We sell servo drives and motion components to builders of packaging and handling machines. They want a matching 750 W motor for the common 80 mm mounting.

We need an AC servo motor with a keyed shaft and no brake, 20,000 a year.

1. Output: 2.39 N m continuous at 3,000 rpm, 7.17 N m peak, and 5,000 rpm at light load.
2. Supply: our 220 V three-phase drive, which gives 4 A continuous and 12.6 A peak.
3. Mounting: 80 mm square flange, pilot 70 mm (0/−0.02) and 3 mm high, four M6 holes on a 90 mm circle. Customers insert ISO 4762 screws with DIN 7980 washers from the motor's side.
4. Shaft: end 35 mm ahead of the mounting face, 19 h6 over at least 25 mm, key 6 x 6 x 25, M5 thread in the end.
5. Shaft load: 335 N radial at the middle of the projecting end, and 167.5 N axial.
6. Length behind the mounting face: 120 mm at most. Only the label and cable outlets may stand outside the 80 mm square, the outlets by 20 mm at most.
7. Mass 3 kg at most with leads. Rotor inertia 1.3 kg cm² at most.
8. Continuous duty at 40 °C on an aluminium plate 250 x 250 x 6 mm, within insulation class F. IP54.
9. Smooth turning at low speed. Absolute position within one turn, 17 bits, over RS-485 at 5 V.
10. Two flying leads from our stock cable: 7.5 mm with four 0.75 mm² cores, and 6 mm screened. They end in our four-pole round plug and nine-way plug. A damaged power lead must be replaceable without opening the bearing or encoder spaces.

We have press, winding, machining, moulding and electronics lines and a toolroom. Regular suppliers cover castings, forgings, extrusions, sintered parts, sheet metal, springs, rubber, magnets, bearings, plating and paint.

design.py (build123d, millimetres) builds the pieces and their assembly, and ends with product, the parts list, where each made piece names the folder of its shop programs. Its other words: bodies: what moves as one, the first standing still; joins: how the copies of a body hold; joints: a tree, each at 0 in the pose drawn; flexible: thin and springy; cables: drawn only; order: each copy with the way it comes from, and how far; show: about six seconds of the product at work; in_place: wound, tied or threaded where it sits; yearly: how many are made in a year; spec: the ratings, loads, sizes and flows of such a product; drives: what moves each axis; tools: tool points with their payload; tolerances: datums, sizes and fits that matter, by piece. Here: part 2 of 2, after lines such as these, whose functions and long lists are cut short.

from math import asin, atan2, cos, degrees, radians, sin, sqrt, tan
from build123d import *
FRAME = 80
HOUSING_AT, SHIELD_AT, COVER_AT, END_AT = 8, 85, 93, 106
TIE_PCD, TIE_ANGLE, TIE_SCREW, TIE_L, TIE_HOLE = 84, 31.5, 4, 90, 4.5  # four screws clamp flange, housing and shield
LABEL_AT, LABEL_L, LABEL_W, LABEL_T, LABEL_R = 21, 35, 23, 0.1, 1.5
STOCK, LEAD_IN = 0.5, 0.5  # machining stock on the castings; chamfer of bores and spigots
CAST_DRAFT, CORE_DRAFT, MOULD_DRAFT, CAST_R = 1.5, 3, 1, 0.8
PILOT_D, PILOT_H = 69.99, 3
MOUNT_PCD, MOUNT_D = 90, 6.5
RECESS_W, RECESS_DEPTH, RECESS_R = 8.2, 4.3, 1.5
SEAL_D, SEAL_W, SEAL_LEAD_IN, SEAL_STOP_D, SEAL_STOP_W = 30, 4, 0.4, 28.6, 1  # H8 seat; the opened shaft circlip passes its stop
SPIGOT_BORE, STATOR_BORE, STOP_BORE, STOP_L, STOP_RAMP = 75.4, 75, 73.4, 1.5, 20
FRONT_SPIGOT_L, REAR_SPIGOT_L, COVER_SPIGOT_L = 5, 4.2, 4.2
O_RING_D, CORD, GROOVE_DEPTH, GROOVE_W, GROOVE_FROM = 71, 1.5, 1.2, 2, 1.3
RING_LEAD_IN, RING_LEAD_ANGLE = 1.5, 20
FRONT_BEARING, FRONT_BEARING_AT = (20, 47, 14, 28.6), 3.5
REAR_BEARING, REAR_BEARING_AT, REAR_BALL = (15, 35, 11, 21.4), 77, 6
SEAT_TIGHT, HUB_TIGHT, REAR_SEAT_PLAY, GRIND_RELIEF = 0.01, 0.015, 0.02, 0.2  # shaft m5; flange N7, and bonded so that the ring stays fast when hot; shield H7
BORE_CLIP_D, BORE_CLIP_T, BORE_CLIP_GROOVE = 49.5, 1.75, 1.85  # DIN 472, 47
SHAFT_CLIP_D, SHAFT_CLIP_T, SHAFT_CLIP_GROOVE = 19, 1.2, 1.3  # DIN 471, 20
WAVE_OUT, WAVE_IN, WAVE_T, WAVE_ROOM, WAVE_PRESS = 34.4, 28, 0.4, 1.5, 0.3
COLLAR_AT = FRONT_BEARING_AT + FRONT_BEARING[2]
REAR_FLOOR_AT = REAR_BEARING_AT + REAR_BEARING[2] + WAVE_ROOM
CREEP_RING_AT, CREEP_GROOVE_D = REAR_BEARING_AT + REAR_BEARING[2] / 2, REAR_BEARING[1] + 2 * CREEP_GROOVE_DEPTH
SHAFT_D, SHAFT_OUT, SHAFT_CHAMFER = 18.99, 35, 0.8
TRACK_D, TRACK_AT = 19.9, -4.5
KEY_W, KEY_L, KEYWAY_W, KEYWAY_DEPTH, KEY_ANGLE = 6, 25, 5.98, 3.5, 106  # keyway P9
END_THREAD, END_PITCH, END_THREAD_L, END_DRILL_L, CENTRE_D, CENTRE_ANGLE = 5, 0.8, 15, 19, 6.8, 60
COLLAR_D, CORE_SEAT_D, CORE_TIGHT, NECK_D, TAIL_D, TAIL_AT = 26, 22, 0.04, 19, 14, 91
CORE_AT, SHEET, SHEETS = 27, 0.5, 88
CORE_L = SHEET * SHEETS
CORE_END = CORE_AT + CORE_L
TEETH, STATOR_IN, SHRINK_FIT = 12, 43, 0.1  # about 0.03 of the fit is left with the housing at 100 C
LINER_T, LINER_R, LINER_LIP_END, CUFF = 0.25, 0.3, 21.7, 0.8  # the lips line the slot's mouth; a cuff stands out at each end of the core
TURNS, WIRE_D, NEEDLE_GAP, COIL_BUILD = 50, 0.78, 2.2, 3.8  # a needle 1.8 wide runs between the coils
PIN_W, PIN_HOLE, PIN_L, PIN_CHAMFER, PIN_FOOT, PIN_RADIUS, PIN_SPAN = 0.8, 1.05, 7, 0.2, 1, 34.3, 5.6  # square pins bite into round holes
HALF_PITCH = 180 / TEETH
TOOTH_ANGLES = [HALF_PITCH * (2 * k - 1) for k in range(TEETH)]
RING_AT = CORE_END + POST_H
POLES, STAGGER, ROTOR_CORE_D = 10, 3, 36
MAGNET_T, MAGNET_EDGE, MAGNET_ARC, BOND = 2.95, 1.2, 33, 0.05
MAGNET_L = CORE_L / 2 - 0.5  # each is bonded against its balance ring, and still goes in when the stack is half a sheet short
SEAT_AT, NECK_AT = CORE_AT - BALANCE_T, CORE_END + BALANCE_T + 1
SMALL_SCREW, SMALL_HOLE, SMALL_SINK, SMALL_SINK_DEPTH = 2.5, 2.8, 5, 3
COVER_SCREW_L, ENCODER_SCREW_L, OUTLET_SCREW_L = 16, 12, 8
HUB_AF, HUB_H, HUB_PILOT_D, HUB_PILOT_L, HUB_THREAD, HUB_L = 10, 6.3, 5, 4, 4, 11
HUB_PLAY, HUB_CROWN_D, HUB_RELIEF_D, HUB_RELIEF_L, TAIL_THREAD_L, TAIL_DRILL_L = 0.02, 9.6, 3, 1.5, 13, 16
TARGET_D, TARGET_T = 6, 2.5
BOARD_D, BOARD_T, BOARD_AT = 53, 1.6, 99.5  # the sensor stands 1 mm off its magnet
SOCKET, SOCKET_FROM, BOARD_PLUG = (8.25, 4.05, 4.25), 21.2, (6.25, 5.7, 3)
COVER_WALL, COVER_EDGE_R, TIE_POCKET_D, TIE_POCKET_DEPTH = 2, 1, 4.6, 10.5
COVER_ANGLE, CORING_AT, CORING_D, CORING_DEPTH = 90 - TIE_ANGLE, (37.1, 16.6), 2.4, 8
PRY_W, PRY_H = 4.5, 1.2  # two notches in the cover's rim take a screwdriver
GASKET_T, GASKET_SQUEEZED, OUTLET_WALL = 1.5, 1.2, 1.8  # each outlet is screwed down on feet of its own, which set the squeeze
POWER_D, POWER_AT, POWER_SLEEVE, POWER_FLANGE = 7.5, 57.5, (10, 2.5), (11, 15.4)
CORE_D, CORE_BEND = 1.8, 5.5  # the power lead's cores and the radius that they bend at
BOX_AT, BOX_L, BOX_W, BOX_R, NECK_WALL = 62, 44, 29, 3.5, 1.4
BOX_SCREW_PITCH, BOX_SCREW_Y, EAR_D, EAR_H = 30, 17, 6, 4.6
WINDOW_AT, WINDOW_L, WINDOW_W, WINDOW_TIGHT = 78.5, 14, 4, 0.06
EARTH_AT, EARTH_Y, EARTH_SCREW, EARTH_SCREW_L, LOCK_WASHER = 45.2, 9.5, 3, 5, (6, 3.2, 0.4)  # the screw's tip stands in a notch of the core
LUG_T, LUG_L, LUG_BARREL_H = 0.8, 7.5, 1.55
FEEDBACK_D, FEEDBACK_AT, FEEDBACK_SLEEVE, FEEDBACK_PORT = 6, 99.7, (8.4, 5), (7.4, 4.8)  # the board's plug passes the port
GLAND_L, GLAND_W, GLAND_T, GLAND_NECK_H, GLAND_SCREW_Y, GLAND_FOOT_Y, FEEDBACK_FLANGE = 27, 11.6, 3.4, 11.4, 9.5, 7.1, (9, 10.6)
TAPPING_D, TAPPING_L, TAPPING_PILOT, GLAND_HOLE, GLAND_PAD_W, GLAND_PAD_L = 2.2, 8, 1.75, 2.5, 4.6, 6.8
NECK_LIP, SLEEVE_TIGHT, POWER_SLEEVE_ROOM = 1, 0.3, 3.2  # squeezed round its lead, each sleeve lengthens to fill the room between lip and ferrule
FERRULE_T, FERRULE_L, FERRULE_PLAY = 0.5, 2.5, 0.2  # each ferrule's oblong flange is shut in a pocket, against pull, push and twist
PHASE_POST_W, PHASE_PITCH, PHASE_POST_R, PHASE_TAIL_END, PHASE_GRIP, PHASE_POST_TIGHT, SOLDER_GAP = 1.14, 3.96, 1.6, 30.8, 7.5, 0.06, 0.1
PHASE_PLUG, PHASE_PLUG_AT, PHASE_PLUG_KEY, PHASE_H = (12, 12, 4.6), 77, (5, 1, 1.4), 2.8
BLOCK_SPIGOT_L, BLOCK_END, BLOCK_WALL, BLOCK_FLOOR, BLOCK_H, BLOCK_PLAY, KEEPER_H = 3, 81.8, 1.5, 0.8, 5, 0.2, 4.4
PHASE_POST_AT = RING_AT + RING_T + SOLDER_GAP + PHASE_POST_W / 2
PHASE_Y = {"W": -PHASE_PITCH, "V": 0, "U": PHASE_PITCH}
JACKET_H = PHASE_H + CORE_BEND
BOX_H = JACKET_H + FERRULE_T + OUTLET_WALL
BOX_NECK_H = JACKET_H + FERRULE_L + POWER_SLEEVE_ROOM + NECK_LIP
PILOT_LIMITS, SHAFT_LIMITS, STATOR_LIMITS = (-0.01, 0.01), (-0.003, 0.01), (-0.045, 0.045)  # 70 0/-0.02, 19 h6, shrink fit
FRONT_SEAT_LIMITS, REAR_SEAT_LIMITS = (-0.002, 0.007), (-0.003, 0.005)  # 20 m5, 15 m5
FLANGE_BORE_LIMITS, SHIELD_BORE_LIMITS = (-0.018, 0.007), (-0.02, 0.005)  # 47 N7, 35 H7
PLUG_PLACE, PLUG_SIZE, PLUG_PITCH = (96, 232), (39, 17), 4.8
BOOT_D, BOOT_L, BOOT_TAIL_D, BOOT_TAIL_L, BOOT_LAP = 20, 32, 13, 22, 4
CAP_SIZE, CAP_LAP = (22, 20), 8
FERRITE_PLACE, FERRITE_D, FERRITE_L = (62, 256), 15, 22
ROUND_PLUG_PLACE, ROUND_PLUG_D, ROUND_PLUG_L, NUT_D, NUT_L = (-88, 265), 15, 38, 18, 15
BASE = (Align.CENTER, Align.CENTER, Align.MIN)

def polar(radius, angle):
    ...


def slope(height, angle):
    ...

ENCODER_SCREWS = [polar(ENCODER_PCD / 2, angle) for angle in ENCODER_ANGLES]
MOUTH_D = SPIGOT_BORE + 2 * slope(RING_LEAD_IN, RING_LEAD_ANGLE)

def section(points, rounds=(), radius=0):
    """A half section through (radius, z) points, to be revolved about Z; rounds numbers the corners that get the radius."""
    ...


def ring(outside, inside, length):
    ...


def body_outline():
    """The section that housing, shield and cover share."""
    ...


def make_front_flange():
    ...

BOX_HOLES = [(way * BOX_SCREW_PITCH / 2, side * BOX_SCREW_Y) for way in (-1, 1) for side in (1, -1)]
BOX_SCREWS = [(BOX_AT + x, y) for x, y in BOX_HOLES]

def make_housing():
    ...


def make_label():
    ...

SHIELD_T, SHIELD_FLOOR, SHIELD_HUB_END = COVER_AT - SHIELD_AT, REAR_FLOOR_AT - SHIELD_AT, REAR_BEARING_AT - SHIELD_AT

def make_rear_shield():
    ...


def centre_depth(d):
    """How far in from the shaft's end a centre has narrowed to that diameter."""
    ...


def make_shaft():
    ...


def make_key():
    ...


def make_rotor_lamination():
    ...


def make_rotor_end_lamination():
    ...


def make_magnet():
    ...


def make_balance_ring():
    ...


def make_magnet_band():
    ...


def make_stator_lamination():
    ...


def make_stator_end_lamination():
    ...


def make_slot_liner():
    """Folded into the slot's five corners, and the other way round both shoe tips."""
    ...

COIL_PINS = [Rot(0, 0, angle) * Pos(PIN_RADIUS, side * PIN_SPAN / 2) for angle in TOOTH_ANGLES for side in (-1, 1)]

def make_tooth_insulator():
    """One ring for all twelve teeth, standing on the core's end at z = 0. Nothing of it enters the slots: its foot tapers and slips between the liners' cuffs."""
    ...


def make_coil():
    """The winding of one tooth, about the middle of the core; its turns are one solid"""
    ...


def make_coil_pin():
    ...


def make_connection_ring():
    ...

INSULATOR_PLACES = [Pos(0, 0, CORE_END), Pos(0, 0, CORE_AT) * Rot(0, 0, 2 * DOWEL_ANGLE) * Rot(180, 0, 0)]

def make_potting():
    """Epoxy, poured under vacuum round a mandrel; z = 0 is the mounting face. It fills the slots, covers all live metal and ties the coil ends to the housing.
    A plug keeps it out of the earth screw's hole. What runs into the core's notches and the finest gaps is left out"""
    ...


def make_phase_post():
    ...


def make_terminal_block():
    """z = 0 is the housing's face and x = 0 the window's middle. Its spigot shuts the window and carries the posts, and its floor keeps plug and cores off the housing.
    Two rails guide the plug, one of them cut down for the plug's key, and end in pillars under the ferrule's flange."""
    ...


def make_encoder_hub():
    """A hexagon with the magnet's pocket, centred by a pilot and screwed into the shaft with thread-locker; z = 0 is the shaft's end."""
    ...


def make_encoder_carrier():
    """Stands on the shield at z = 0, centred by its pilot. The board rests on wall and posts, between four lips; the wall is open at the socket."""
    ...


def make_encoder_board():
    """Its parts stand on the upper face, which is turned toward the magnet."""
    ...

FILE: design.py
def make_board_socket():
    """Side-entry socket with its mouth at y = 0, facing -Y."""
    with BuildPart() as part:
        Box(*SOCKET, align=(Align.CENTER, Align.MIN, Align.MIN))
        with Locations((0, 0, SOCKET[2] / 2)):
            Box(BOARD_PLUG[0] - 0.02, SOCKET[1] - 1, BOARD_PLUG[2] - 0.02, align=(Align.CENTER, Align.MIN, Align.CENTER), mode=Mode.SUBTRACT)
    return part.part


def make_board_plug():
    """The housing without its latch"""
    with BuildPart() as part:
        Box(*BOARD_PLUG, align=(Align.CENTER, Align.MAX, Align.CENTER))
        with BuildSketch(Plane.XZ.offset(BOARD_PLUG[1])):
            with GridLocations(1.25, 0, 4, 1):
                Rectangle(1, 1.2)
        extrude(amount=-2, mode=Mode.SUBTRACT)
    return part.part


# ---------------------------------------------------------------- cover and outlets
COVER_H = END_AT - COVER_AT


def cover_room():
    """What the core forms: the bore over the shield's spigot, less two pads for the outlet's screws, the holes in the lobes and the pry notches."""
    bore, floor = SPIGOT_BORE / 2, COVER_H - COVER_WALL
    pad_from = COVER_SPIGOT_L + 0.3
    with BuildPart() as part:
        revolve(section([(0, 0), (MOUTH_D / 2, 0), (bore, RING_LEAD_IN), (bore - slope(floor, MOULD_DRAFT), floor), (0, floor)], (3,), 0.8), Axis.Z)
        with BuildSketch(Plane.XY.offset(floor)):
            with Locations(*[(FRAME / 2, side * GLAND_SCREW_Y) for side in (1, -1)]):
                RectangleRounded(2 * GLAND_PAD_L, GLAND_PAD_W, 1)
        extrude(amount=pad_from - floor, taper=MOULD_DRAFT, mode=Mode.SUBTRACT)
        with PolarLocations(TIE_PCD / 2, 4, TIE_ANGLE):
            Cone(TIE_POCKET_D / 2 + 0.15, TIE_POCKET_D / 2, TIE_POCKET_DEPTH, align=BASE)
        with PolarLocations(TIE_PCD / 2, 4, COVER_ANGLE):
            Cone(SMALL_HOLE / 2 + 0.15, SMALL_HOLE / 2, COVER_H - SMALL_SINK_DEPTH, align=BASE)
        with PolarLocations(0, 4), Locations(CORING_AT, (CORING_AT[0], -CORING_AT[1])):
            Cone(CORING_D / 2 + 0.15, CORING_D / 2, CORING_DEPTH, align=BASE)
        with BuildSketch(), PolarLocations(0, 2), Locations((CORING_AT[0], -CORING_AT[1])):
            Rectangle(FRAME / 2 + 1 - CORING_AT[0], PRY_W, align=(Align.MIN, Align.CENTER))
        extrude(amount=PRY_H, taper=CORE_DRAFT)
    return part.part


def cover_ports():
    """What the slide forms: the port for the feedback cores and two blind pilot holes."""
    side = Plane((FRAME / 2, 0, FEEDBACK_AT - COVER_AT), x_dir=(0, 1, 0), z_dir=(-1, 0, 0))
    with BuildPart() as part:
        with BuildSketch(side):
            RectangleRounded(*FEEDBACK_PORT, 0.8)
        extrude(amount=3.5, taper=MOULD_DRAFT)
        with Locations(side):
            with GridLocations(2 * GLAND_SCREW_Y, 0, 2, 1):
                Cone(TAPPING_PILOT / 2 + 0.03, TAPPING_PILOT / 2 - 0.03, GLAND_PAD_L - 1.1, align=BASE)
    return part.part


def cover_block():
    with BuildPart() as part:
        extrude(body_outline(), COVER_H, taper=MOULD_DRAFT)
        fillet(part.edges().group_by(Axis.Z)[-1], COVER_EDGE_R)
        with Locations((0, 0, COVER_H - SMALL_SINK_DEPTH)), PolarLocations(TIE_PCD / 2, 4, COVER_ANGLE):
            Cone(SMALL_SINK / 2 - 0.05, SMALL_SINK / 2, SMALL_SINK_DEPTH, align=BASE, mode=Mode.SUBTRACT)
    return part.part


def make_encoder_cover():
    with BuildPart() as part:
        add(cover_block())
        add(cover_room(), mode=Mode.SUBTRACT)
        add(cover_ports(), mode=Mode.SUBTRACT)
    return part.part


def neck_bore(cable, sleeve, start, top):
    """The seat of a lead's rubber sleeve, from start up to a lip at the neck's top."""
    seat, lip = sleeve[0] / 2, cable / 2 + 0.2
    return section([(0, start), (seat + 0.3, start), (seat, start + LEAD_IN), (seat - 0.1, top - NECK_LIP), (lip + 0.05, top - NECK_LIP), (lip, top), (0, top)])


def make_power_outlet():
    """A box over the terminal block and the earth screw; z = 0 is the housing's face, X runs rearward.
    A frame under its roof keys the ferrule's flange, and a rib behind that keeps the plug on its posts."""
    rim, ceiling, neck, lead = GASKET_SQUEEZED, BOX_H - OUTLET_WALL, POWER_SLEEVE[0] / 2 + NECK_WALL, POWER_AT - BOX_AT
    pocket = [size + FERRULE_PLAY for size in POWER_FLANGE]
    keeper = lead + pocket[0] / 2, PHASE_PLUG_AT - PHASE_PLUG[0] - BLOCK_PLAY - BOX_AT
    with BuildPart() as spout:
        revolve(section([(0, BOX_H), (neck, BOX_H), (neck - 0.2, BOX_NECK_H), (0, BOX_NECK_H)], (2,), 1.4), Axis.Z)
    with BuildPart() as bore:
        revolve(neck_bore(POWER_D, POWER_SLEEVE, ceiling, BOX_NECK_H), Axis.Z)
    with BuildPart() as part:
        with BuildSketch(Plane.XY.offset(rim)):
            RectangleRounded(BOX_L, BOX_W, BOX_R)
        extrude(amount=BOX_H - rim, taper=MOULD_DRAFT)
        fillet(part.edges().group_by(Axis.Z)[-1], 1)
        extrude(Plane.XY.offset(rim) * box_opening(), ceiling - rim, taper=MOULD_DRAFT, mode=Mode.SUBTRACT)
        with BuildSketch(Plane.XY.offset(ceiling)), Locations((lead, 0)):
            Rectangle(pocket[0] + 2 * NECK_WALL, pocket[1] + 2 * NECK_WALL)
        extrude(amount=-NECK_WALL, taper=MOULD_DRAFT)
        with BuildSketch(Plane.XY.offset(ceiling - NECK_WALL)), Locations((lead, 0)):
            Rectangle(pocket[0] + 0.1, pocket[1] + 0.1)
        extrude(amount=NECK_WALL, taper=2 * MOULD_DRAFT, mode=Mode.SUBTRACT)
        with BuildSketch(Plane.XY.offset(ceiling)), Locations((keeper[0] + 0.1, 0)):
            Rectangle(keeper[1] - keeper[0] - 0.1, PHASE_PLUG[1] - 1, align=(Align.MIN, Align.CENTER))
        extrude(amount=KEEPER_H - ceiling, taper=MOULD_DRAFT)
        with Locations((lead, 0)):
            add(spout.part)
            add(bore.part, mode=Mode.SUBTRACT)
        with BuildSketch(Plane.XY.offset(rim)):
            with Locations(*[(x, 0) for x, _ in BOX_HOLES[::2]]):
                SlotCenterToCenter(2 * BOX_SCREW_Y, EAR_D, rotation=90)
            Rectangle(BOX_L, BOX_W - OUTLET_WALL, mode=Mode.SUBTRACT)
        extrude(amount=EAR_H - rim, taper=MOULD_DRAFT)
        with BuildSketch():
            with Locations(*BOX_HOLES):
                Circle(EAR_D / 2)
            Rectangle(BOX_L, BOX_W + 0.2, mode=Mode.SUBTRACT)
        extrude(amount=rim)
        with Locations(*BOX_HOLES):
            Cone(SMALL_HOLE / 2 + 0.05, SMALL_HOLE / 2, EAR_H, align=BASE, mode=Mode.SUBTRACT)
    return part.part


def box_opening():
    """The room in the power outlet."""
    with BuildSketch() as sketch:
        RectangleRounded(BOX_L - 2 * OUTLET_WALL, BOX_W - 2 * OUTLET_WALL, BOX_R - OUTLET_WALL)
    return sketch.sketch


def power_gasket_outline():
    """A frame under the box's wall, which fits round the terminal block and leaves a bay for the earth lug."""
    front, bay_end, low = OUTLET_WALL - BOX_L / 2, POWER_AT - POWER_FLANGE[0] / 2 - BOX_AT, (Align.MIN, Align.CENTER)
    with BuildSketch() as sketch:
        RectangleRounded(BOX_L, BOX_W, BOX_R)
        with Locations((front, 0)):
            RectangleRounded(bay_end - front, BOX_W - 2 * OUTLET_WALL, BOX_R - OUTLET_WALL, align=low, mode=Mode.SUBTRACT)
            RectangleRounded(BOX_L - 2 * OUTLET_WALL, PHASE_PLUG[1] + 2 * (BLOCK_WALL + 3 * BLOCK_PLAY), 0.5, align=low, mode=Mode.SUBTRACT)
    return sketch.sketch


def make_power_gasket():
    with BuildPart() as part:
        extrude(power_gasket_outline(), GASKET_T)
    return part.part


def make_feedback_outlet():
    """A plate with a neck, on a foot at each end; z = 0 is the cover's face. The gasket presses the ferrule's flange into its pocket."""
    rim, neck = GASKET_SQUEEZED, FEEDBACK_SLEEVE[0] / 2 + NECK_WALL
    with BuildPart() as part:
        with BuildSketch(Plane.XY.offset(rim)):
            RectangleRounded(GLAND_W, GLAND_L, BOX_R)
        extrude(amount=GLAND_T - rim, taper=MOULD_DRAFT)
        with BuildSketch():
            RectangleRounded(GLAND_W, GLAND_L, BOX_R)
            Rectangle(GLAND_W, 2 * GLAND_FOOT_Y, mode=Mode.SUBTRACT)
        extrude(amount=rim)
        revolve(section([(0, GLAND_T), (neck, GLAND_T), (neck - 0.2, GLAND_NECK_H), (0, GLAND_NECK_H)], (2,), 0.8), Axis.Z)
        revolve(neck_bore(FEEDBACK_D, FEEDBACK_SLEEVE, rim + FERRULE_T, GLAND_NECK_H), Axis.Z, mode=Mode.SUBTRACT)
        with BuildSketch(Plane.XY.offset(rim)):
            RectangleRounded(*[size + FERRULE_PLAY for size in FEEDBACK_FLANGE], 1)
        extrude(amount=FERRULE_T, mode=Mode.SUBTRACT)
        with GridLocations(0, 2 * GLAND_SCREW_Y, 1, 2):
            Cone(GLAND_HOLE / 2 + 0.05, GLAND_HOLE / 2, GLAND_T, align=BASE, mode=Mode.SUBTRACT)
    return part.part


def feedback_gasket_outline():
    with BuildSketch() as sketch:
        RectangleRounded(GLAND_W, 2 * GLAND_FOOT_Y - 0.4, 1)
        RectangleRounded(*FEEDBACK_PORT, 0.8, rotation=90, mode=Mode.SUBTRACT)
    return sketch.sketch


def make_feedback_gasket():
    with BuildPart() as part:
        extrude(feedback_gasket_outline(), GASKET_T)
    return part.part


def make_power_sleeve():
    return ring(POWER_SLEEVE[0] + SLEEVE_TIGHT, POWER_D - SLEEVE_TIGHT, POWER_SLEEVE[1])


def make_feedback_sleeve():
    return ring(FEEDBACK_SLEEVE[0] + SLEEVE_TIGHT, FEEDBACK_D - SLEEVE_TIGHT, FEEDBACK_SLEEVE[1])


# ---------------------------------------------------------------- bought parts
def make_cap_screw(d, length):
    """ISO 4762."""
    head, key = {2.5: (4.5, 2), 4: (7, 3)}[d]
    with BuildPart() as part:
        revolve(section([(0, -length), (0.38 * d, -length), (d / 2, 0.12 * d - length), (d / 2, 0), (head / 2, 0), (head / 2, 0.9 * d), (0.45 * head, d), (0, d)]), Axis.Z)
        with BuildSketch(Plane.XY.offset(d)):
            RegularPolygon(key / 2, 6, major_radius=False)
        extrude(amount=-0.55 * d, mode=Mode.SUBTRACT)
    return part.part


def make_pan_screw(d, length):
    """ISO 7045, and the pan-head screw for plastics."""
    head, high, tip = {2.2: (4.2, 1.8, 1.7), 3: (5.6, 2.4, 0.36)}[d]
    with BuildPart() as part:
        revolve(section([(0, -length), (max(d / 2 - tip, 0.2), -length), (d / 2, tip - length), (d / 2, 0), (head / 2, 0), (head / 2, high), (0, high)], (5,), high / 2), Axis.Z)
        with BuildSketch(Plane.XY.offset(high)):
            Rectangle(d, d / 5)
            Rectangle(d / 5, d)
        extrude(amount=-high / 2, mode=Mode.SUBTRACT)
    return part.part


def make_race(bearing, outer, raceway=0):
    """One ring of a sealed ball bearing; in the floating one the raceway is what locates it."""
    bore, outside, width, shoulder = bearing
    with BuildPart() as part:
        add(ring(outside, shoulder + 0.4, width) if outer else ring(shoulder, bore, width))
        chamfer([e for e in part.edges().filter_by(GeomType.CIRCLE) if abs(2 * e.radius - (outside if outer else bore)) < 1e-6], 0.3)
        if raceway:
            with Locations((0, 0, width / 2)):
                Torus(shoulder / 2 + raceway / 4, raceway / 2 - 0.02 * outer, mode=Mode.ADD if outer else Mode.SUBTRACT)
    return part.part


def make_circlip(groove, thick, back, lug, eye, in_bore):
    """DIN 472 in a bore or DIN 471 on a shaft: widest at its back, with two eyes beside the gap."""
    way, r = -1 if in_bore else 1, groove / 2
    with BuildPart() as part:
        with BuildSketch():
            with Locations((0 if in_bore else -back / 4, 0)):
                Circle(r if in_bore else r + 0.75 * back)
            with Locations((back / 4 if in_bore else 0, 0)):
                Circle(r - 0.75 * back if in_bore else r, mode=Mode.SUBTRACT)
            eyes = [polar(r + way * (lug / 2 + 0.05), side * 14) for side in (1, -1)]
            with Locations(*eyes):
                Circle(lug / 2)
                Circle(eye / 2, mode=Mode.SUBTRACT)
            Polygon((0, 0), polar(groove, -6), polar(groove, 6), align=None, mode=Mode.SUBTRACT)
        extrude(amount=thick)
    return part.part


def make_wave_washer():
    """Three waves, 3 high when free, preload both bearings with about 85 N. They are drawn only a little higher than their room"""
    rise, steps = (WAVE_ROOM + WAVE_PRESS - WAVE_T) / 2, 12
    with BuildPart() as part:
        for third in range(3):
            angles = [120 * (third + k / steps) for k in range(steps + 1)]
            rims = [Edge.make_spline([Vector(*polar(d / 2, a), rise * (1 - cos(radians(3 * a))) - WAVE_PRESS / 2) for a in angles],
                                     [Vector(*polar(1, a + 90)) for a in (angles[0], angles[-1])]) for d in (WAVE_IN, WAVE_OUT)]
            add(Solid.extrude(Face.make_surface_from_curves(*rims), (0, 0, WAVE_T)))
    return part.part


def make_lip_seal():
    """Its closed face at z = 0: a rubber-covered case, a dust lip and the sealing lip."""
    case, lip, w = SEAL_D / 2 + 0.1, TRACK_D / 2 - 0.15, SEAL_W
    with BuildPart() as part:
        revolve(section([(case - 0.4, 0.1), (case, 0.5), (case, w), (case - 1.3, w), (case - 1.3, 1.6), (lip + 1.6, 1.8), (lip + 1.8, w - 0.4), (lip + 0.6, w - 0.4),
                         (lip, w - 1.1), (lip + 0.6, 1.4), (lip + 0.1, 0.3), (lip + 0.7, 0.1), (lip + 1.4, 0.7), (case - 2.6, 0.7), (case - 2.2, 0.1)]), Axis.Z)
    return part.part


def make_o_ring(inside):
    with BuildPart() as part:
        Torus((inside + CORD) / 2, CORD / 2)
    return part.part


def make_ferrule(cable, flange):
    """A crimp sleeve with an oblong flange at the jacket's end."""
    with BuildPart() as part:
        with BuildSketch():
            RectangleRounded(*flange, 1)
        extrude(amount=FERRULE_T)
        Cylinder(cable / 2 + FERRULE_T, FERRULE_L, align=BASE)
        Cylinder(cable / 2, FERRULE_L, align=BASE, mode=Mode.SUBTRACT)
    return part.part


def make_phase_plug():
    """Its nose at x = 0 and its ways at z = 0, with a key on one side; housing and spring contacts are one solid"""
    back = (Align.MAX, Align.CENTER, Align.CENTER)
    with BuildPart() as part:
        with Locations((0, 0, BLOCK_FLOOR + BLOCK_PLAY / 2 + PHASE_PLUG[2] / 2 - PHASE_H)):
            Box(*PHASE_PLUG, align=back)
        with Locations((0, (PHASE_PLUG[1] + PHASE_PLUG_KEY[1]) / 2)):
            Box(*PHASE_PLUG_KEY, align=back)
        with Locations(*[(0, y) for y in PHASE_Y.values()]):
            Box(PHASE_GRIP + 0.5, PHASE_POST_W - 0.02, PHASE_POST_W - 0.02, align=back, mode=Mode.SUBTRACT)
        with BuildSketch(Plane.YZ.offset(-PHASE_PLUG[0])), Locations(*[(y, 0) for y in PHASE_Y.values()]):
            Rectangle(CORE_D + 0.8, CORE_D + 0.6)
        extrude(amount=3, mode=Mode.SUBTRACT)
    return part.part


def make_encoder_magnet():
    with BuildPart() as part:
        Cylinder(TARGET_D / 2, TARGET_T, align=BASE)
        chamfer(part.edges().filter_by(GeomType.CIRCLE), 0.2)
    return part.part


def make_earth_lug():
    with BuildPart() as part:
        with BuildSketch():
            Circle(2.75)
            Rectangle(5, 3, align=(Align.MAX, Align.CENTER))
            Circle(1.6, mode=Mode.SUBTRACT)
        extrude(amount=LUG_T)
        with BuildSketch(Plane.YZ.offset(-4)):
            with Locations((0, LUG_BARREL_H)):
                Circle(1.5)
                Circle(1, mode=Mode.SUBTRACT)
        extrude(amount=4 - LUG_L)
    return part.part


def make_lock_washer():
    """DIN 6798 A; its teeth are drawn flat"""
    outside, _, thick = LOCK_WASHER
    with BuildPart() as part:
        add(ring(*LOCK_WASHER))
        with PolarLocations(outside / 2, 9):
            Box(1.4, 0.3, thick, align=BASE, mode=Mode.SUBTRACT)
    return part.part


def make_feedback_plug():
    """Nine ways; its nose is at z = 0, and a latch lies on top."""
    length, side = PLUG_SIZE
    with BuildPart() as part:
        with BuildSketch():
            RectangleRounded(side, side, 1.5)
        extrude(amount=length)
        with BuildSketch():
            with GridLocations(PLUG_PITCH, PLUG_PITCH, 3, 3):
                Circle(1.5)
        extrude(amount=length, mode=Mode.SUBTRACT)
        with Locations((0, side / 2, CAP_LAP + 5)):
            Box(6, 2.5, 14, align=(Align.CENTER, Align.MIN, Align.MIN))
        with Locations((0, 0, CAP_LAP + 3)):
            Box(side + 3, side - 6, 2, align=BASE)
    return part.part


def make_plug_cap():
    length, side = CAP_SIZE
    with BuildPart() as part:
        with BuildSketch():
            RectangleRounded(side, side, 3)
        extrude(amount=length)
        fillet(part.edges().group_by(Axis.Z)[0], 2)
        with BuildSketch(Plane.XY.offset(length)):
            RectangleRounded(PLUG_SIZE[1] - SLEEVE_TIGHT, PLUG_SIZE[1] - SLEEVE_TIGHT, 1.5)
        extrude(amount=-CAP_LAP, mode=Mode.SUBTRACT)
    return part.part


def make_plug_boot():
    with BuildPart() as part:
        with BuildSketch():
            RectangleRounded(BOOT_D, BOOT_D, 4)
        extrude(amount=BOOT_L)
        fillet(part.edges().group_by(Axis.Z)[-1], 3)
        Cylinder(BOOT_TAIL_D / 2, BOOT_L + BOOT_TAIL_L, align=BASE)
        fillet(part.edges().group_by(Axis.Z)[-1], 2.5)
        Cylinder(FEEDBACK_D / 2, BOOT_L + BOOT_TAIL_L, align=BASE, mode=Mode.SUBTRACT)
        with BuildSketch():
            RectangleRounded(PLUG_SIZE[1] - SLEEVE_TIGHT, PLUG_SIZE[1] - SLEEVE_TIGHT, 1.5)
        extrude(amount=BOOT_LAP, mode=Mode.SUBTRACT)
    return part.part


def make_ferrite():
    with BuildPart() as part:
        add(ring(FERRITE_D, POWER_D, FERRITE_L))
        fillet([e for e in part.edges().filter_by(GeomType.CIRCLE) if e.radius > POWER_D / 2 + 1], 2)
    return part.part


def make_power_plug():
    """Round four-pole plug, its face at z = 0, with a keyway and a cable clamp."""
    r = ROUND_PLUG_D / 2
    with BuildPart() as part:
        revolve(section([(0, 0), (r - 1.5, 0), (r - 1.5, 7), (r, 7), (r, NUT_L + 1), (r + 0.8, NUT_L + 1), (r + 0.8, NUT_L + 9), (r - 1.5, ROUND_PLUG_L - 7),
                         (r - 1.5, ROUND_PLUG_L), (POWER_D / 2, ROUND_PLUG_L), (POWER_D / 2, NUT_L), (0, NUT_L)]), Axis.Z)
        with PolarLocations(3.2, 4, 45):
            Cylinder(1, 8, align=BASE, mode=Mode.SUBTRACT)
        with Locations((0, r - 1.5)):
            Cylinder(1, 6, align=BASE, mode=Mode.SUBTRACT)
    return part.part


def make_coupling_nut():
    with BuildPart() as part:
        add(ring(NUT_D, ROUND_PLUG_D, NUT_L))
        with PolarLocations(NUT_D / 2 + 0.6, 12, 15):
            Cylinder(1.1, NUT_L - 3, align=BASE, mode=Mode.SUBTRACT)
    return part.part


# ---------------------------------------------------------------- places
MOTOR = Location((0, 0, FRAME / 2), (-90, 0, 0))


def at(station, turn=0, flip=False):
    """On the axis at a station, turned about it; flipped, the piece's Z points forward."""
    return MOTOR * Pos(0, 0, station) * Rot(0, 0, turn) * Rot(180 * flip, 0, 0)


def on_side(station, y=0, height=0):
    """On the cable side: Z points outward and X rearward."""
    return MOTOR * Plane((FRAME / 2 + height, y, station), x_dir=(0, 0, 1), z_dir=(1, 0, 0)).location


def on_table(place, size, along=0):
    return Plane((place[0] + along, place[1], size / 2), x_dir=(0, 1, 0), z_dir=(1, 0, 0)).location


def point(x, y, station):
    return [x, station, FRAME / 2 - y]


ROW = SHEETS // 2
ROW_ANGLES = (KEY_ANGLE, KEY_ANGLE + STAGGER)
MAGNET_ANGLES = [angle + 360 * k / POLES for angle in ROW_ANGLES for k in range(POLES)]
BOARD = at(BOARD_AT + BOARD_T, flip=True)
SOCKET_MOUTH = SOCKET_FROM + SOCKET[1]
POWER_SLEEVE_H, FEEDBACK_SLEEVE_H = BOX_NECK_H - NECK_LIP - POWER_SLEEVE[1], GLAND_NECK_H - NECK_LIP - FEEDBACK_SLEEVE[1]
GLAND_SEAT = -slope(FEEDBACK_AT - COVER_AT, MOULD_DRAFT)
GLAND = on_side(FEEDBACK_AT, 0, GLAND_SEAT) * Rot(0, MOULD_DRAFT, 0)  # on the cover's drafted side
GROOVE_MID = GROOVE_FROM + GROOVE_W / 2
CORE_OFFSET = CORE_D / sqrt(2)  # of each of the four cores from the lead's axis
LUG_ANGLE = degrees(atan2(EARTH_Y, EARTH_AT - POWER_AT + CORE_OFFSET))  # the lug's barrel points at its core

if __name__ == "__main__":
    stator_sheet, rotor_sheet, rotor_end, magnet = make_stator_lamination(), make_rotor_lamination(), make_rotor_end_lamination(), make_magnet()
    liner, insulator, coil, pin, balance_ring = make_slot_liner(), make_tooth_insulator(), make_coil(), make_coil_pin(), make_balance_ring()
    cover_screw, encoder_screw, box_screw = (make_cap_screw(SMALL_SCREW, length) for length in (COVER_SCREW_L, ENCODER_SCREW_L, OUTLET_SCREW_L))
    tie_screw, gland_screw, phase_post = make_cap_screw(TIE_SCREW, TIE_L), make_pan_screw(TAPPING_D, TAPPING_L), make_phase_post()
    o_ring = make_o_ring(SPIGOT_BORE - 2 * GROOVE_DEPTH)  # as stretched on its spigot
    assembly = Compound(children=[
        at(0) * make_front_flange(),  # Front flange-1
        at(HOUSING_AT) * make_housing(),  # Housing-1
        at(SHIELD_AT) * make_rear_shield(),  # Rear shield-1
        at(COVER_AT) * make_encoder_cover(),  # Encoder cover-1
        Pos(0, LABEL_AT + LABEL_L / 2, FRAME) * make_label(),  # Label-1
        *[at(RECESS_DEPTH, TIE_ANGLE + 90 * k, True) * Pos(TIE_PCD / 2, 0) * tie_screw for k in range(4)],  # Tie screw
        *[at(END_AT - SMALL_SINK_DEPTH, COVER_ANGLE + 90 * k) * Pos(TIE_PCD / 2, 0) * cover_screw for k in range(4)],  # Cover screw
        at(-PILOT_H) * make_lip_seal(),  # Lip seal-1
        at(HOUSING_AT + GROOVE_MID) * o_ring,  # Flange O-ring-1
        at(SHIELD_AT - GROOVE_MID) * o_ring,  # Shield O-ring-1
        at(COVER_AT + GROOVE_MID) * o_ring,  # Cover O-ring-1
        at(CREEP_RING_AT) * make_o_ring(CREEP_GROOVE_D - 2 * CORD),  # Bearing O-ring-1
        at(FRONT_BEARING_AT) * make_race(FRONT_BEARING, True),  # Front bearing outer ring-1
        at(FRONT_BEARING_AT) * make_race(FRONT_BEARING, False),  # Front bearing inner ring-1
        at(REAR_BEARING_AT) * make_race(REAR_BEARING, True, REAR_BALL),  # Rear bearing outer ring-1
        at(REAR_BEARING_AT) * make_race(REAR_BEARING, False, REAR_BALL),  # Rear bearing inner ring-1
        at(COLLAR_AT) * make_circlip(BORE_CLIP_D, BORE_CLIP_T, 4.4, 6.4, 2.5, True),  # Bore circlip-1
        at(FRONT_BEARING_AT - SHAFT_CLIP_T) * make_circlip(SHAFT_CLIP_D, SHAFT_CLIP_T, 2.6, 4, 2, False),  # Shaft circlip-1
        at(REAR_FLOOR_AT - WAVE_ROOM) * make_wave_washer(),  # Wave washer-1
        at(0, KEY_ANGLE) * make_shaft(),  # Shaft-1

        at(KEY_L / 2 - SHAFT_OUT, KEY_ANGLE) * Pos(SHAFT_D / 2 - KEYWAY_DEPTH, 0) * Rot(0, 90, 0) * make_key(),  # Key-1
        *[at(station, KEY_ANGLE) * balance_ring for station in (SEAT_AT, CORE_END)],  # Balance ring
        *[at(CORE_AT + SHEET * (ROW * row + k), ROW_ANGLES[row]) * rotor_sheet for row in range(2) for k in range(ROW - 1)],  # Rotor lamination
        *[at(CORE_AT + SHEET * (ROW * row + ROW - 1), ROW_ANGLES[row]) * rotor_end for row in range(2)],  # Rotor end lamination
        *[at(CORE_AT + BOND if k < POLES else CORE_END - BOND - MAGNET_L, angle) * magnet for k, angle in enumerate(MAGNET_ANGLES)],  # Magnet
        at(SEAT_AT) * make_magnet_band(),  # Magnet band-1
        *[at(CORE_AT + SHEET * k) * stator_sheet for k in range(SHEETS - 1)],  # Stator lamination
        at(CORE_END - SHEET) * make_stator_end_lamination(),  # Stator end lamination-1
        *[at(CORE_AT - CUFF, angle + HALF_PITCH) * liner for angle in TOOTH_ANGLES],  # Slot liner
        *[MOTOR * place * insulator for place in INSULATOR_PLACES],  # Tooth insulator
        *[at(CORE_AT + CORE_L / 2, angle) * coil for angle in TOOTH_ANGLES],  # Coil
        *[at(CORE_END + PIN_FOOT) * place * pin for place in COIL_PINS],  # Coil pin
        at(RING_AT) * make_connection_ring(),  # Connection ring-1
        on_side(WINDOW_AT) * make_terminal_block(),  # Terminal block-1
        *[on_side(PHASE_POST_AT, y) * phase_post for y in PHASE_Y.values()],  # Phase post
        at(0) * make_potting(),  # Potting-1
        on_side(PHASE_PLUG_AT, 0, PHASE_H) * make_phase_plug(),  # Phase plug-1
        at(TAIL_AT, KEY_ANGLE) * make_encoder_hub(),  # Encoder hub-1
        at(TAIL_AT + HUB_H - TARGET_T) * make_encoder_magnet(),  # Encoder magnet-1
        at(COVER_AT) * make_encoder_carrier(),  # Encoder carrier-1
        BOARD * make_encoder_board(),  # Encoder board-1
        BOARD * Pos(0, -SOCKET_MOUTH, BOARD_T) * make_board_socket(),  # Board socket-1
        BOARD * Pos(0, -SOCKET_FROM - 1, BOARD_T + SOCKET[2] / 2) * make_board_plug(),  # Board plug-1
        *[at(BOARD_AT + BOARD_T) * Pos(x, y) * encoder_screw for x, y in ENCODER_SCREWS],  # Encoder screw
        on_side(BOX_AT) * make_power_gasket(),  # Power gasket-1
        on_side(BOX_AT) * make_power_outlet(),  # Power outlet-1
        on_side(POWER_AT, 0, POWER_SLEEVE_H) * make_power_sleeve(),  # Power sleeve-1
        on_side(POWER_AT, 0, JACKET_H) * make_ferrule(POWER_D, POWER_FLANGE),  # Power ferrule-1
        *[on_side(station, y, EAR_H) * box_screw for station, y in BOX_SCREWS],  # Outlet screw
        on_side(EARTH_AT, EARTH_Y) * Rot(0, 0, -LUG_ANGLE) * make_earth_lug(),  # Earth lug-1
        on_side(EARTH_AT, EARTH_Y, LUG_T) * make_lock_washer(),  # Lock washer-1
        on_side(EARTH_AT, EARTH_Y, LUG_T + LOCK_WASHER[2]) * make_pan_screw(EARTH_SCREW, EARTH_SCREW_L),  # Earth screw-1
        GLAND * make_feedback_gasket(),  # Feedback gasket-1
        GLAND * make_feedback_outlet(),  # Feedback outlet-1
        GLAND * Pos(0, 0, FEEDBACK_SLEEVE_H) * make_feedback_sleeve(),  # Feedback sleeve-1
        GLAND * Pos(0, 0, GASKET_SQUEEZED) * make_ferrule(FEEDBACK_D, FEEDBACK_FLANGE),  # Feedback ferrule-1
        *[GLAND * Pos(0, side * GLAND_SCREW_Y, GLAND_T) * gland_screw for side in (1, -1)],  # Feedback outlet screw
        on_table(PLUG_PLACE, BOOT_D) * make_feedback_plug(),  # Feedback plug-1
        on_table(PLUG_PLACE, BOOT_D, PLUG_SIZE[0] - BOOT_LAP) * make_plug_boot(),  # Plug boot-1
        on_table(PLUG_PLACE, BOOT_D, CAP_LAP - CAP_SIZE[0]) * make_plug_cap(),  # Plug cap-1
        on_table(FERRITE_PLACE, FERRITE_D) * make_ferrite(),  # Ferrite sleeve-1
        on_table(ROUND_PLUG_PLACE, NUT_D) * make_power_plug(),  # Power plug-1
        on_table(ROUND_PLUG_PLACE, NUT_D, 1) * make_coupling_nut(),  # Coupling nut-1
    ])


def copies(piece, count, first=1):
    return [f"{piece}-{k}" for k in range(first, first + count)]


def made(piece, material, finish, **more):
    return {"folder": piece.lower().replace(" ", "_"), "material": material, "finish": finish, **more}


def fit(diameter, z, limits):
    return {"at": [0, 0, z], "d": diameter, "size": list(limits)}


def put(names, way, travel):
    return {"put": [names] if isinstance(names, str) else names, "from": way, "travel": travel}


def outward(angle):
    x, y = polar(1, angle)
    return [x, 0, -y]


def cable(d, finish, points, start=None, end=None):
    ends = {0: start, len(points) - 1: end}
    return {"d": d, "finish": finish, "through": [["frame", list(p), *([ends[k]] if ends.get(k) else [])] for k, p in enumerate(points)]}


def core_bend(station, y, heading, level):
    """A power core from the jacket's end down a quarter turn to that height above the housing; it then heads that many degrees from rearward toward +Y."""
    along, across = polar(CORE_BEND, heading)
    return [point(FRAME / 2 + level + CORE_BEND * (1 - sin(a)), y + across * (1 - cos(a)), station + along * (1 - cos(a))) for a in map(radians, (0, 30, 60, 90))]


def phase_core(finish, y):
    """From the jacket's end to its way in the plug; the outer two splay, and straighten again at the same radius."""
    side, plug = (y > 0) - (y < 0), PHASE_PLUG_AT - PHASE_PLUG[0]
    splay = side * (45 + degrees(asin(((abs(y) - CORE_OFFSET) / CORE_BEND - 1) / sqrt(2))))
    bend = core_bend(POWER_AT + CORE_OFFSET * (not side), side * CORE_OFFSET, splay, PHASE_H)
    return cable(CORE_D, finish, [*bend, point(FRAME / 2 + PHASE_H, y, plug)], LEFT, REAR)


def earth_core():
    start, (along, across) = POWER_AT - CORE_OFFSET, polar(1, LUG_ANGLE)
    return cable(CORE_D, "#9ab52a plastic", [point(FRAME / 2 + JACKET_H, 0, start), *core_bend(start, 0, LUG_ANGLE, LUG_BARREL_H),
                                             point(FRAME / 2 + LUG_BARREL_H, EARTH_Y - LUG_L * across, EARTH_AT - LUG_L * along)], LEFT, [0, along, -across])


def feedback_core(finish, k):
    """From the jacket's end round the carrier to way k of the board's plug."""
    way, level, rear = 1.25 * (k - 1.5), FEEDBACK_AT + 0.9 * (k - 1.5), SOCKET_FROM + 1 + BOARD_PLUG[1]
    run = BOARD_D / 2 + 4.5
    return cable(0.8, finish, [point(FRAME / 2 + GASKET_SQUEEZED, 0, level), point(run + 4, 0.3, level), *[point(*polar(run, a), level) for a in (14, 35, 55)],
                               point(*polar(run + 1.5, 74), level), point(way + 2, rear + 4, (level + SOCKET_AT) / 2), point(way, rear, SOCKET_AT)], LEFT, UP)


FRONT, REAR, LEFT, RIGHT, UP = [0, -1, 0], [0, 1, 0], [-1, 0, 0], [1, 0, 0], [0, 0, 1]
SOCKET_AT = BOARD_AT - SOCKET[2] / 2
STATOR_STACK = copies("Stator lamination", SHEETS - 1) + ["Stator end lamination-1"]
ROTOR_STACKS = [copies("Rotor lamination", ROW - 1, 1 + row * (ROW - 1)) + [f"Rotor end lamination-{row + 1}"] for row in range(2)]
MAGNETS, LINERS, COILS = copies("Magnet", 2 * POLES), copies("Slot liner", TEETH), copies("Coil", TEETH)
INSULATORS, PINS, POSTS = copies("Tooth insulator", 2), copies("Coil pin", 2 * TEETH), copies("Phase post", 3)
STEEL, NYLON, PPS, RUBBER = "electrical steel M400-50A", "PA6-GF30 V0", "PPS-GF40", "rubber FKM"
LEAD = "#4a484c rubber"

product = {
    "name": "AC servo motor, 80 mm flange, 750 W",
    "yearly": 20000,
    "pieces": {
        "Front flange": made("Front flange", "aluminium A380", "aluminium"),
        "Housing": made("Housing", "aluminium 6063-T6", "anodised aluminium"),
        "Rear shield": made("Rear shield", "aluminium A380", "#46454a paint"),
        "Encoder cover": made("Encoder cover", NYLON, "#46454a plastic"),
        "Label": made("Label", "PET", "white plastic"),  # printed with the ratings and the hot-surface sign; the print is left out
        "Shaft": made("Shaft", "steel C45", "steel", threads=[
            {"male": False, "d": HUB_THREAD, "pitch": 0.7, "from": [0, 0, TAIL_AT - HUB_PILOT_L - 1], "to": [0, 0, TAIL_AT - TAIL_THREAD_L]},
            {"male": False, "d": END_THREAD, "pitch": END_PITCH, "from": [0, 0, centre_depth(END_THREAD) - SHAFT_OUT], "to": [0, 0, END_THREAD_L - SHAFT_OUT]}]),
        "Balance ring": made("Balance ring", "aluminium 5052-H32", "aluminium"),
        "Rotor lamination": made("Rotor lamination", STEEL, "steel"),
        "Rotor end lamination": made("Rotor end lamination", STEEL, "steel"),
        "Stator lamination": made("Stator lamination", STEEL, "steel"),
        "Stator end lamination": made("Stator end lamination", STEEL, "steel"),
        "Slot liner": made("Slot liner", "PET", "#e8e0c8 plastic", flexible=True),  # class F aramid-faced polyester film; the facing is left out
        "Tooth insulator": made("Tooth insulator", PPS, "#e6d9b8 plastic"),
        "Coil pin": made("Coil pin", "brass C260", "tin"),
        "Connection ring": made("Connection ring", "FR4", "green"),
        "Terminal block": made("Terminal block", PPS, "#e6d9b8 plastic"),
        "Phase post": made("Phase post", "brass C260", "tin"),
        "Encoder hub": made("Encoder hub", "brass C360", "brass", threads=[
            {"male": True, "d": HUB_THREAD, "pitch": 0.7, "from": [0, 0, -HUB_PILOT_L - HUB_RELIEF_L], "to": [0, 0, -HUB_L]}]),
        "Encoder carrier": made("Encoder carrier", "PBT-GF30 V0", "black plastic"),
        "Encoder board": made("Encoder board", "FR4", "green"),
        "Power outlet": made("Power outlet", NYLON, "#46454a plastic"),
        "Feedback outlet": made("Feedback outlet", NYLON, "#46454a plastic"),
        "Power gasket": made("Power gasket", RUBBER, "black rubber"),
        "Feedback gasket": made("Feedback gasket", RUBBER, "black rubber"),
        "Power sleeve": made("Power sleeve", RUBBER, "black rubber"),
        "Feedback sleeve": made("Feedback sleeve", RUBBER, "black rubber"),
        "Coil": {"bought": f"enamelled copper winding wire 0.71 mm, grade 2, class F, 5.8 m ({TURNS} turns)", "material": "copper", "finish": "copper", "grams": 21},
        "Potting": {"bought": "mineral-filled epoxy potting resin, class F, 0.8 W/mK, 20 kV/mm", "finish": "black plastic", "grams": 67},
        "Magnet": {"bought": f"sintered NdFeB arc magnet N42SH, nickel-plated, 11 x 3 x {MAGNET_L}", "finish": "nickel", "grams": 4.3},
        "Magnet band": {"bought": "glass-fibre banding tape with epoxy, 0.15 thick", "finish": "#d8cf9a plastic", "grams": 1.9},
        "Encoder magnet": {"bought": f"sintered NdFeB disc magnet N35SH, 150 C, magnetised across its diameter, nickel-plated, {TARGET_D} x {TARGET_T}", "finish": "nickel", "grams": 0.5},
        "Key": {"bought": "parallel key DIN 6885 A 6x6x25", "material": "steel C45", "finish": "steel", "grams": 6.7},
        "Front bearing outer ring": {"bought": "deep-groove ball bearing 6204-2RS C3, 20x47x14", "material": "bearing steel 100Cr6", "finish": "steel", "grams": 78},
        "Front bearing inner ring": {"bought": "deep-groove ball bearing 6204-2RS C3, 20x47x14", "material": "bearing steel 100Cr6", "finish": "steel", "grams": 28},
        "Rear bearing outer ring": {"bought": "deep-groove ball bearing 6202-2RS C3, 15x35x11", "material": "bearing steel 100Cr6", "finish": "steel", "grams": 33},
        "Rear bearing inner ring": {"bought": "deep-groove ball bearing 6202-2RS C3, 15x35x11", "material": "bearing steel 100Cr6", "finish": "steel", "grams": 12},
        "Bore circlip": {"bought": "circlip DIN 472 47x1.75", "material": "spring steel", "finish": "blackened steel", "grams": 7, "flexible": True},
        "Shaft circlip": {"bought": "circlip DIN 471 20x1.2", "material": "spring steel", "finish": "blackened steel", "grams": 1.3, "flexible": True},
        "Wave washer": {"bought": "wave spring washer for bearing 6202, 34.4x28x0.4, 3 high free", "material": "spring steel", "finish": "blackened steel", "grams": 1, "flexible": True},
        "Lip seal": {"bought": "radial shaft seal with dust lip, TC 20x30x4 FKM", "material": "rubber FKM", "finish": "#6b4549 rubber", "grams": 3},
        **{f"{seat} O-ring": {"bought": f"O-ring {O_RING_D}x{CORD} FKM", "material": RUBBER, "finish": "black rubber", "grams": 0.7} for seat in ("Flange", "Shield", "Cover")},
        "Bearing O-ring": {"bought": f"O-ring {REAR_BEARING[1]}x{CORD} FKM", "material": RUBBER, "finish": "black rubber", "grams": 0.4},
        # Tie, cover, encoder and outlet screws go in with thread-locker
        "Tie screw": {"bought": f"ISO4762 M{TIE_SCREW}x{TIE_L}", "finish": "blackened steel"},
        "Cover screw": {"bought": f"ISO4762 M{SMALL_SCREW}x{COVER_SCREW_L}", "finish": "blackened steel"},
        "Encoder screw": {"bought": f"ISO4762 M{SMALL_SCREW}x{ENCODER_SCREW_L}", "finish": "blackened steel"},
        "Outlet screw": {"bought": f"ISO4762 M{SMALL_SCREW}x{OUTLET_SCREW_L}", "finish": "blackened steel"},
        "Earth screw": {"bought": f"ISO7045 M{EARTH_SCREW}x{EARTH_SCREW_L}"},
        "Lock washer": {"bought": "serrated lock washer DIN 6798 A 3.2", "material": "spring steel", "finish": "zinc steel", "grams": 0.05},
        "Feedback outlet screw": {"bought": f"TAPPING {TAPPING_D}x{TAPPING_L}", "finish": "blackened steel"},
        "Earth lug": {"bought": "ring terminal M3 for 0.75 mm2", "material": "copper", "finish": "tin", "grams": 0.3},
        "Power ferrule": {"bought": "flanged crimp ferrule for 7.5 mm cable", "material": "brass C260", "finish": "brass", "grams": 0.7},
        "Feedback ferrule": {"bought": "flanged crimp ferrule for 6 mm cable", "material": "brass C260", "finish": "brass", "grams": 0.4},
        "Phase plug": {"bought": "keyed crimp plug, 3 ways at 3.96, 300 V 13 A, 125 C", "finish": "white plastic", "grams": 1.5},
        "Board socket": {"bought": "JST GH socket SM04B-GHS-TB, 4 ways, 50 V 1 A", "finish": "#e8e0c8 plastic", "grams": 0.2},
        "Board plug": {"bought": "JST GH plug GHR-04V-S, 4 ways, 50 V 1 A", "finish": "white plastic", "grams": 0.1},
        "Feedback plug": {"bought": "nylon crimp plug, 9 ways, latching, 5 A", "finish": "#f1ece0 plastic", "grams": 10},
        "Plug boot": {"bought": "heat-shrink plug boot 20/6", "material": "TPE", "finish": "#3c3c42 rubber", "grams": 9},
        "Plug cap": {"bought": "protective cap for a 9-way plug", "material": "TPE", "finish": "#3c3c42 rubber", "grams": 6},
        "Ferrite sleeve": {"bought": "sheathed ferrite sleeve 15x7.5x22", "finish": "#3c3c42 plastic", "grams": 12},
        "Power plug": {"bought": "round plug, 4 poles with earth, 400 V 15 A", "finish": "chrome", "grams": 22},
        "Coupling nut": {"bought": "round plug, 4 poles with earth, 400 V 15 A", "finish": "blackened steel", "grams": 8},
    },
    "tolerances": {
        "Front flange": {"features": [fit(PILOT_D, -PILOT_H / 2, PILOT_LIMITS),
                                      fit(FRONT_BEARING[1] - HUB_TIGHT, FRONT_BEARING_AT + FRONT_BEARING[2] / 2, FLANGE_BORE_LIMITS)]},
        "Rear shield": {"features": [fit(REAR_BEARING[1] + REAR_SEAT_PLAY, z, SHIELD_BORE_LIMITS) for z in (SHIELD_HUB_END + GROOVE_W, SHIELD_FLOOR - GROOVE_W)]},
        "Shaft": {"features": [fit(SHAFT_D, -SHAFT_OUT / 2, SHAFT_LIMITS),
                               fit(FRONT_BEARING[0] + SEAT_TIGHT, FRONT_BEARING_AT + FRONT_BEARING[2] / 2, FRONT_SEAT_LIMITS),
                               fit(REAR_BEARING[0] + SEAT_TIGHT, CREEP_RING_AT, REAR_SEAT_LIMITS)]},
        **{sheet: {"features": [fit(STATOR_BORE + SHRINK_FIT, SHEET / 2, STATOR_LIMITS)]} for sheet in ("Stator lamination", "Stator end lamination")},
    },
    "bodies": {
        "frame": ["Housing-1"],
        "rotor": ["Shaft-1", "Key-1", "Shaft circlip-1", "Front bearing inner ring-1", "Rear bearing inner ring-1", *copies("Balance ring", 2),
                  *ROTOR_STACKS[0], *ROTOR_STACKS[1], *MAGNETS, "Magnet band-1", "Encoder hub-1", "Encoder magnet-1"],
    },
    "joins": [
        *[[name, "Shaft-1", "press"] for name in ("Key-1", "Front bearing inner ring-1", "Rear bearing inner ring-1", *copies("Balance ring", 2), *ROTOR_STACKS[0], *ROTOR_STACKS[1])],
        *[[name, f"Balance ring-{k // POLES + 1}", "glue"] for k, name in enumerate(MAGNETS)],  # each is bonded on its row of sheets too; only the ring is listed
        *[["Magnet band-1", name, "glue"] for name in (*copies("Balance ring", 2), *MAGNETS)],
        ["Encoder magnet-1", "Encoder hub-1", "glue"],
        *[[name, "Housing-1", "press"] for name in STATOR_STACK],  # shrunk in at 150 C, with retaining compound
        [INSULATORS[0], STATOR_STACK[-1], "press"], [INSULATORS[1], STATOR_STACK[0], "press"],
        *[[name, INSULATORS[0], "press"] for name in PINS],
        *[[name, "Potting-1", "glue"] for name in (*LINERS, *COILS, *INSULATORS, "Connection ring-1", "Housing-1")],
        *[[name, COILS[k // 2], "solder"] for k, name in enumerate(PINS)],
        *[[name, "Connection ring-1", "solder"] for name in (*PINS, *POSTS)],
        *[[name, part, "press"] for name in POSTS for part in ("Terminal block-1", "Phase plug-1")], ["Terminal block-1", "Housing-1", "press"],
        ["Front bearing outer ring-1", "Front flange-1", "press"],  # into the warmed flange, with retaining compound for 180 C
        ["Lip seal-1", "Front flange-1", "press"],
        ["Board socket-1", "Encoder board-1", "solder"], ["Board plug-1", "Board socket-1", "press"],  # the plug latches
        ["Power sleeve-1", "Power outlet-1", "press"], ["Feedback sleeve-1", "Feedback outlet-1", "press"],
        ["Plug boot-1", "Feedback plug-1", "press"], ["Plug cap-1", "Feedback plug-1", "press"],  # the boot is shrunk on hot
        ["Label-1", "Housing-1", "glue"],
    ],
    "joints": [{"name": "shaft", "type": "hinge", "on": "frame", "moves": "rotor", "at": point(0, 0, FRONT_BEARING_AT + FRONT_BEARING[2] / 2), "axis": REAR}],
    "drives": [{"joint": "shaft", "by": ["Coil-1", "Magnet-1"], "rated": 2.39, "peak": 7.17, "speed": 18000, "brake": False}],  # 3000 rpm; 5000 at light load
    "tools": [{"on": "Shaft-1", "at": point(0, 0, -SHAFT_OUT / 2), "payload_kg": 34}],
    # Power rail: three phases from the servo drive, 220 V, 4 A rated and 12.6 A peak, through the round plug and the 4 x 0.75 mm2 lead
    #   to the keyed plug in the outlet box, the three posts, the connection ring, the twelve coils and the star point.
    #   The fourth core earths the housing, and its bare end faces earth flange and shield.
    # Feedback rail: 5 V, 0.1 A from the drive, through the white plug and the screened lead to the encoder board; the other pair is its RS-485 line.
    # The cores and jackets of both leads are rated for 125 C.
    # Fuses, current limit, overload protection, dynamic braking and the stop circuit are in the drive. There is no brake, fan or temperature sensor.
    "cables": [
        cable(POWER_D, LEAD, [point(FRAME / 2 + JACKET_H, 0, POWER_AT), point(FRAME / 2 + BOX_NECK_H, 0, POWER_AT), (61.5, 58.2, 40.5), (68.5, 61, 42.3),
                              (76, 68.5, 47), (80, 79, 52), (90.5, 106, 56), (98.5, 127, 54.5), (104, 145, 52), (108.5, 168, 48), (107, 193, 37),
                              (103, 222, 25), (97, 247, 12), (FERRITE_PLACE[0] + FERRITE_L, FERRITE_PLACE[1], FERRITE_D / 2)], RIGHT, LEFT),
        cable(POWER_D, LEAD, [(FERRITE_PLACE[0] + FERRITE_L, FERRITE_PLACE[1], FERRITE_D / 2), (*FERRITE_PLACE, FERRITE_D / 2), (35, 262, 11), (-10, 266, 9),
                              (ROUND_PLUG_PLACE[0] + ROUND_PLUG_L, ROUND_PLUG_PLACE[1], NUT_D / 2)], LEFT, LEFT),
        cable(FEEDBACK_D, LEAD, [point(FRAME / 2 + GASKET_SQUEEZED, 0, FEEDBACK_AT), point(FRAME / 2 + 25, 0, FEEDBACK_AT), (112, 99, 39), (170, 106, 34),
                                 (220, 150, 12), (228, 200, 6),
                                 *[(PLUG_PLACE[0] + PLUG_SIZE[0] + along, PLUG_PLACE[1], BOOT_D / 2) for along in (BOOT_L + BOOT_TAIL_L, BOOT_L, 0)]], RIGHT, LEFT),
        *[phase_core(finish, PHASE_Y[phase]) for phase, finish in (("U", "red plastic"), ("V", "blue plastic"), ("W", "black plastic"))], earth_core(),
        *[feedback_core(finish, k) for k, finish in enumerate(("blue plastic", "yellow plastic", "black plastic", "red plastic"))],  # A, B, ground, 5 V
    ],
    "order": [
        # The dies interlock the stacks, which are then handled whole; here they are laid sheet by sheet
        {"group": "stator", "steps": [
            {"put": [STATOR_STACK[0]]}, *[put(name, REAR, 3) for name in STATOR_STACK[1:]],
            put(LINERS, REAR, CORE_L + 3), put(INSULATORS[0], REAR, 5), put(INSULATORS[1], FRONT, 5), put(PINS, REAR, 10),
            {"put": COILS, "in_place": "wound"}, put("Connection ring-1", REAR, 6)]},
        {"group": "rotor", "steps": [
            {"put": ["Shaft-1"]}, *[put(name, REAR, TAIL_AT - SEAT_AT + 2) for name in ("Balance ring-1", *ROTOR_STACKS[0], *ROTOR_STACKS[1], "Balance ring-2")],
            *[put(name, outward(angle), 6) for name, angle in zip(MAGNETS, MAGNET_ANGLES)], {"put": ["Magnet band-1"], "in_place": "wound"},
            put(["Rear bearing inner ring-1", "Rear bearing outer ring-1"], REAR, 16)]},
        {"group": "front end", "steps": [
            {"put": ["Front flange-1"]}, put(["Front bearing inner ring-1", "Front bearing outer ring-1"], REAR, 20), put("Bore circlip-1", REAR, 6),
            put("Flange O-ring-1", REAR, 15), put("@rotor", REAR, 60), put("Shaft circlip-1", FRONT, 42), put("Lip seal-1", FRONT, 38)]},
        {"group": "rear end", "steps": [
            {"put": ["Rear shield-1"]}, put("Shield O-ring-1", FRONT, 10), put("Cover O-ring-1", REAR, 5), put("Wave washer-1", FRONT, 15),
            put("Bearing O-ring-1", FRONT, 8)]},
        {"group": "terminals", "steps": [{"put": ["Terminal block-1"]}, put(POSTS, RIGHT, 16)]},
        {"group": "power outlet", "steps": [{"put": ["Power outlet-1"]}, put("Power sleeve-1", LEFT, 15)]},
        {"group": "feedback outlet", "steps": [{"put": ["Feedback outlet-1"]}, put("Feedback sleeve-1", LEFT, 12), put("Feedback ferrule-1", LEFT, 5)]},
        {"group": "cover", "steps": [
            {"put": ["Encoder cover-1"]}, put("Feedback gasket-1", RIGHT, 3), put("@feedback outlet", RIGHT, 5), put(copies("Feedback outlet screw", 2), RIGHT, 18)]},
        {"group": "encoder", "steps": [{"put": ["Encoder board-1"]}, put("Board socket-1", FRONT, 3)]},
        # The posts' tails slide in over their pads and are soldered from the open rear, in plain view, before the resin is poured
        {"put": ["Housing-1"]}, put("@stator", FRONT, 75), put("@terminals", RIGHT, 12), {"put": ["Potting-1"], "in_place": "poured"},
        # Box and sleeve wait further up the lead until plug and earth are on
        put("Power gasket-1", RIGHT, 10), {"put": ["Phase plug-1"], "path": [[0, -PHASE_GRIP - 0.5, 0], [10, 0, 0]]}, put("Power ferrule-1", RIGHT, 3),
        put("Earth lug-1", RIGHT, 12), put("Lock washer-1", RIGHT, 3), put("Earth screw-1", RIGHT, 8),
        put("@power outlet", RIGHT, 12), put(copies("Outlet screw", 4), RIGHT, 14),
        put("@front end", FRONT, 90), put("@rear end", REAR, 18), put(copies("Tie screw", 4), FRONT, 100),
        put("Encoder hub-1", REAR, 16), put("Encoder magnet-1", REAR, 5), put("Encoder carrier-1", REAR, 8), put("@encoder", REAR, 9),
        put(copies("Encoder screw", 2), REAR, 18), {"put": ["Board plug-1"], "path": [[0, 0, -4.5], [0, 10, 0]]}, put("@cover", REAR, 14), put(copies("Cover screw", 4), REAR, 22),
        put("Key-1", outward(KEY_ANGLE), 6), put("Label-1", UP, 3),
        # Ferrite, plugs and boot are threaded and crimped on the leads beforehand; here they are laid down last
        put("Ferrite sleeve-1", UP, 20), put(["Power plug-1", "Coupling nut-1"], UP, 20),
        put("Feedback plug-1", UP, 20), put("Plug boot-1", RIGHT, 8), put("Plug cap-1", LEFT, 12),
    ],
    "show": [{"move": {"shaft": 90}, "seconds": 0.8}, {"move": {"shaft": -180}, "seconds": 1.2}, {"move": {"shaft": 1080}, "seconds": 3, "steady": True},
             {"move": {"shaft": 720}, "seconds": 1}],
    "spec": {
        "grams": 2500,
        "volts": 220, "watts": 750, "ip": 54,
        "mates": [["Front flange-1", f"PCD {MOUNT_PCD}"], ["Shaft-1", f"M{END_THREAD}"]],
        "loads": [{"on": "Shaft-1", "newtons": 335, "way": [0, 0, -1], "at": point(0, 0, -SHAFT_OUT / 2)},
                  {"on": "Shaft-1", "newtons": 167.5, "way": REAR, "at": point(0, 0, -SHAFT_OUT)}, {"joint": "shaft", "newton_metres": 7.17}],
    },
}
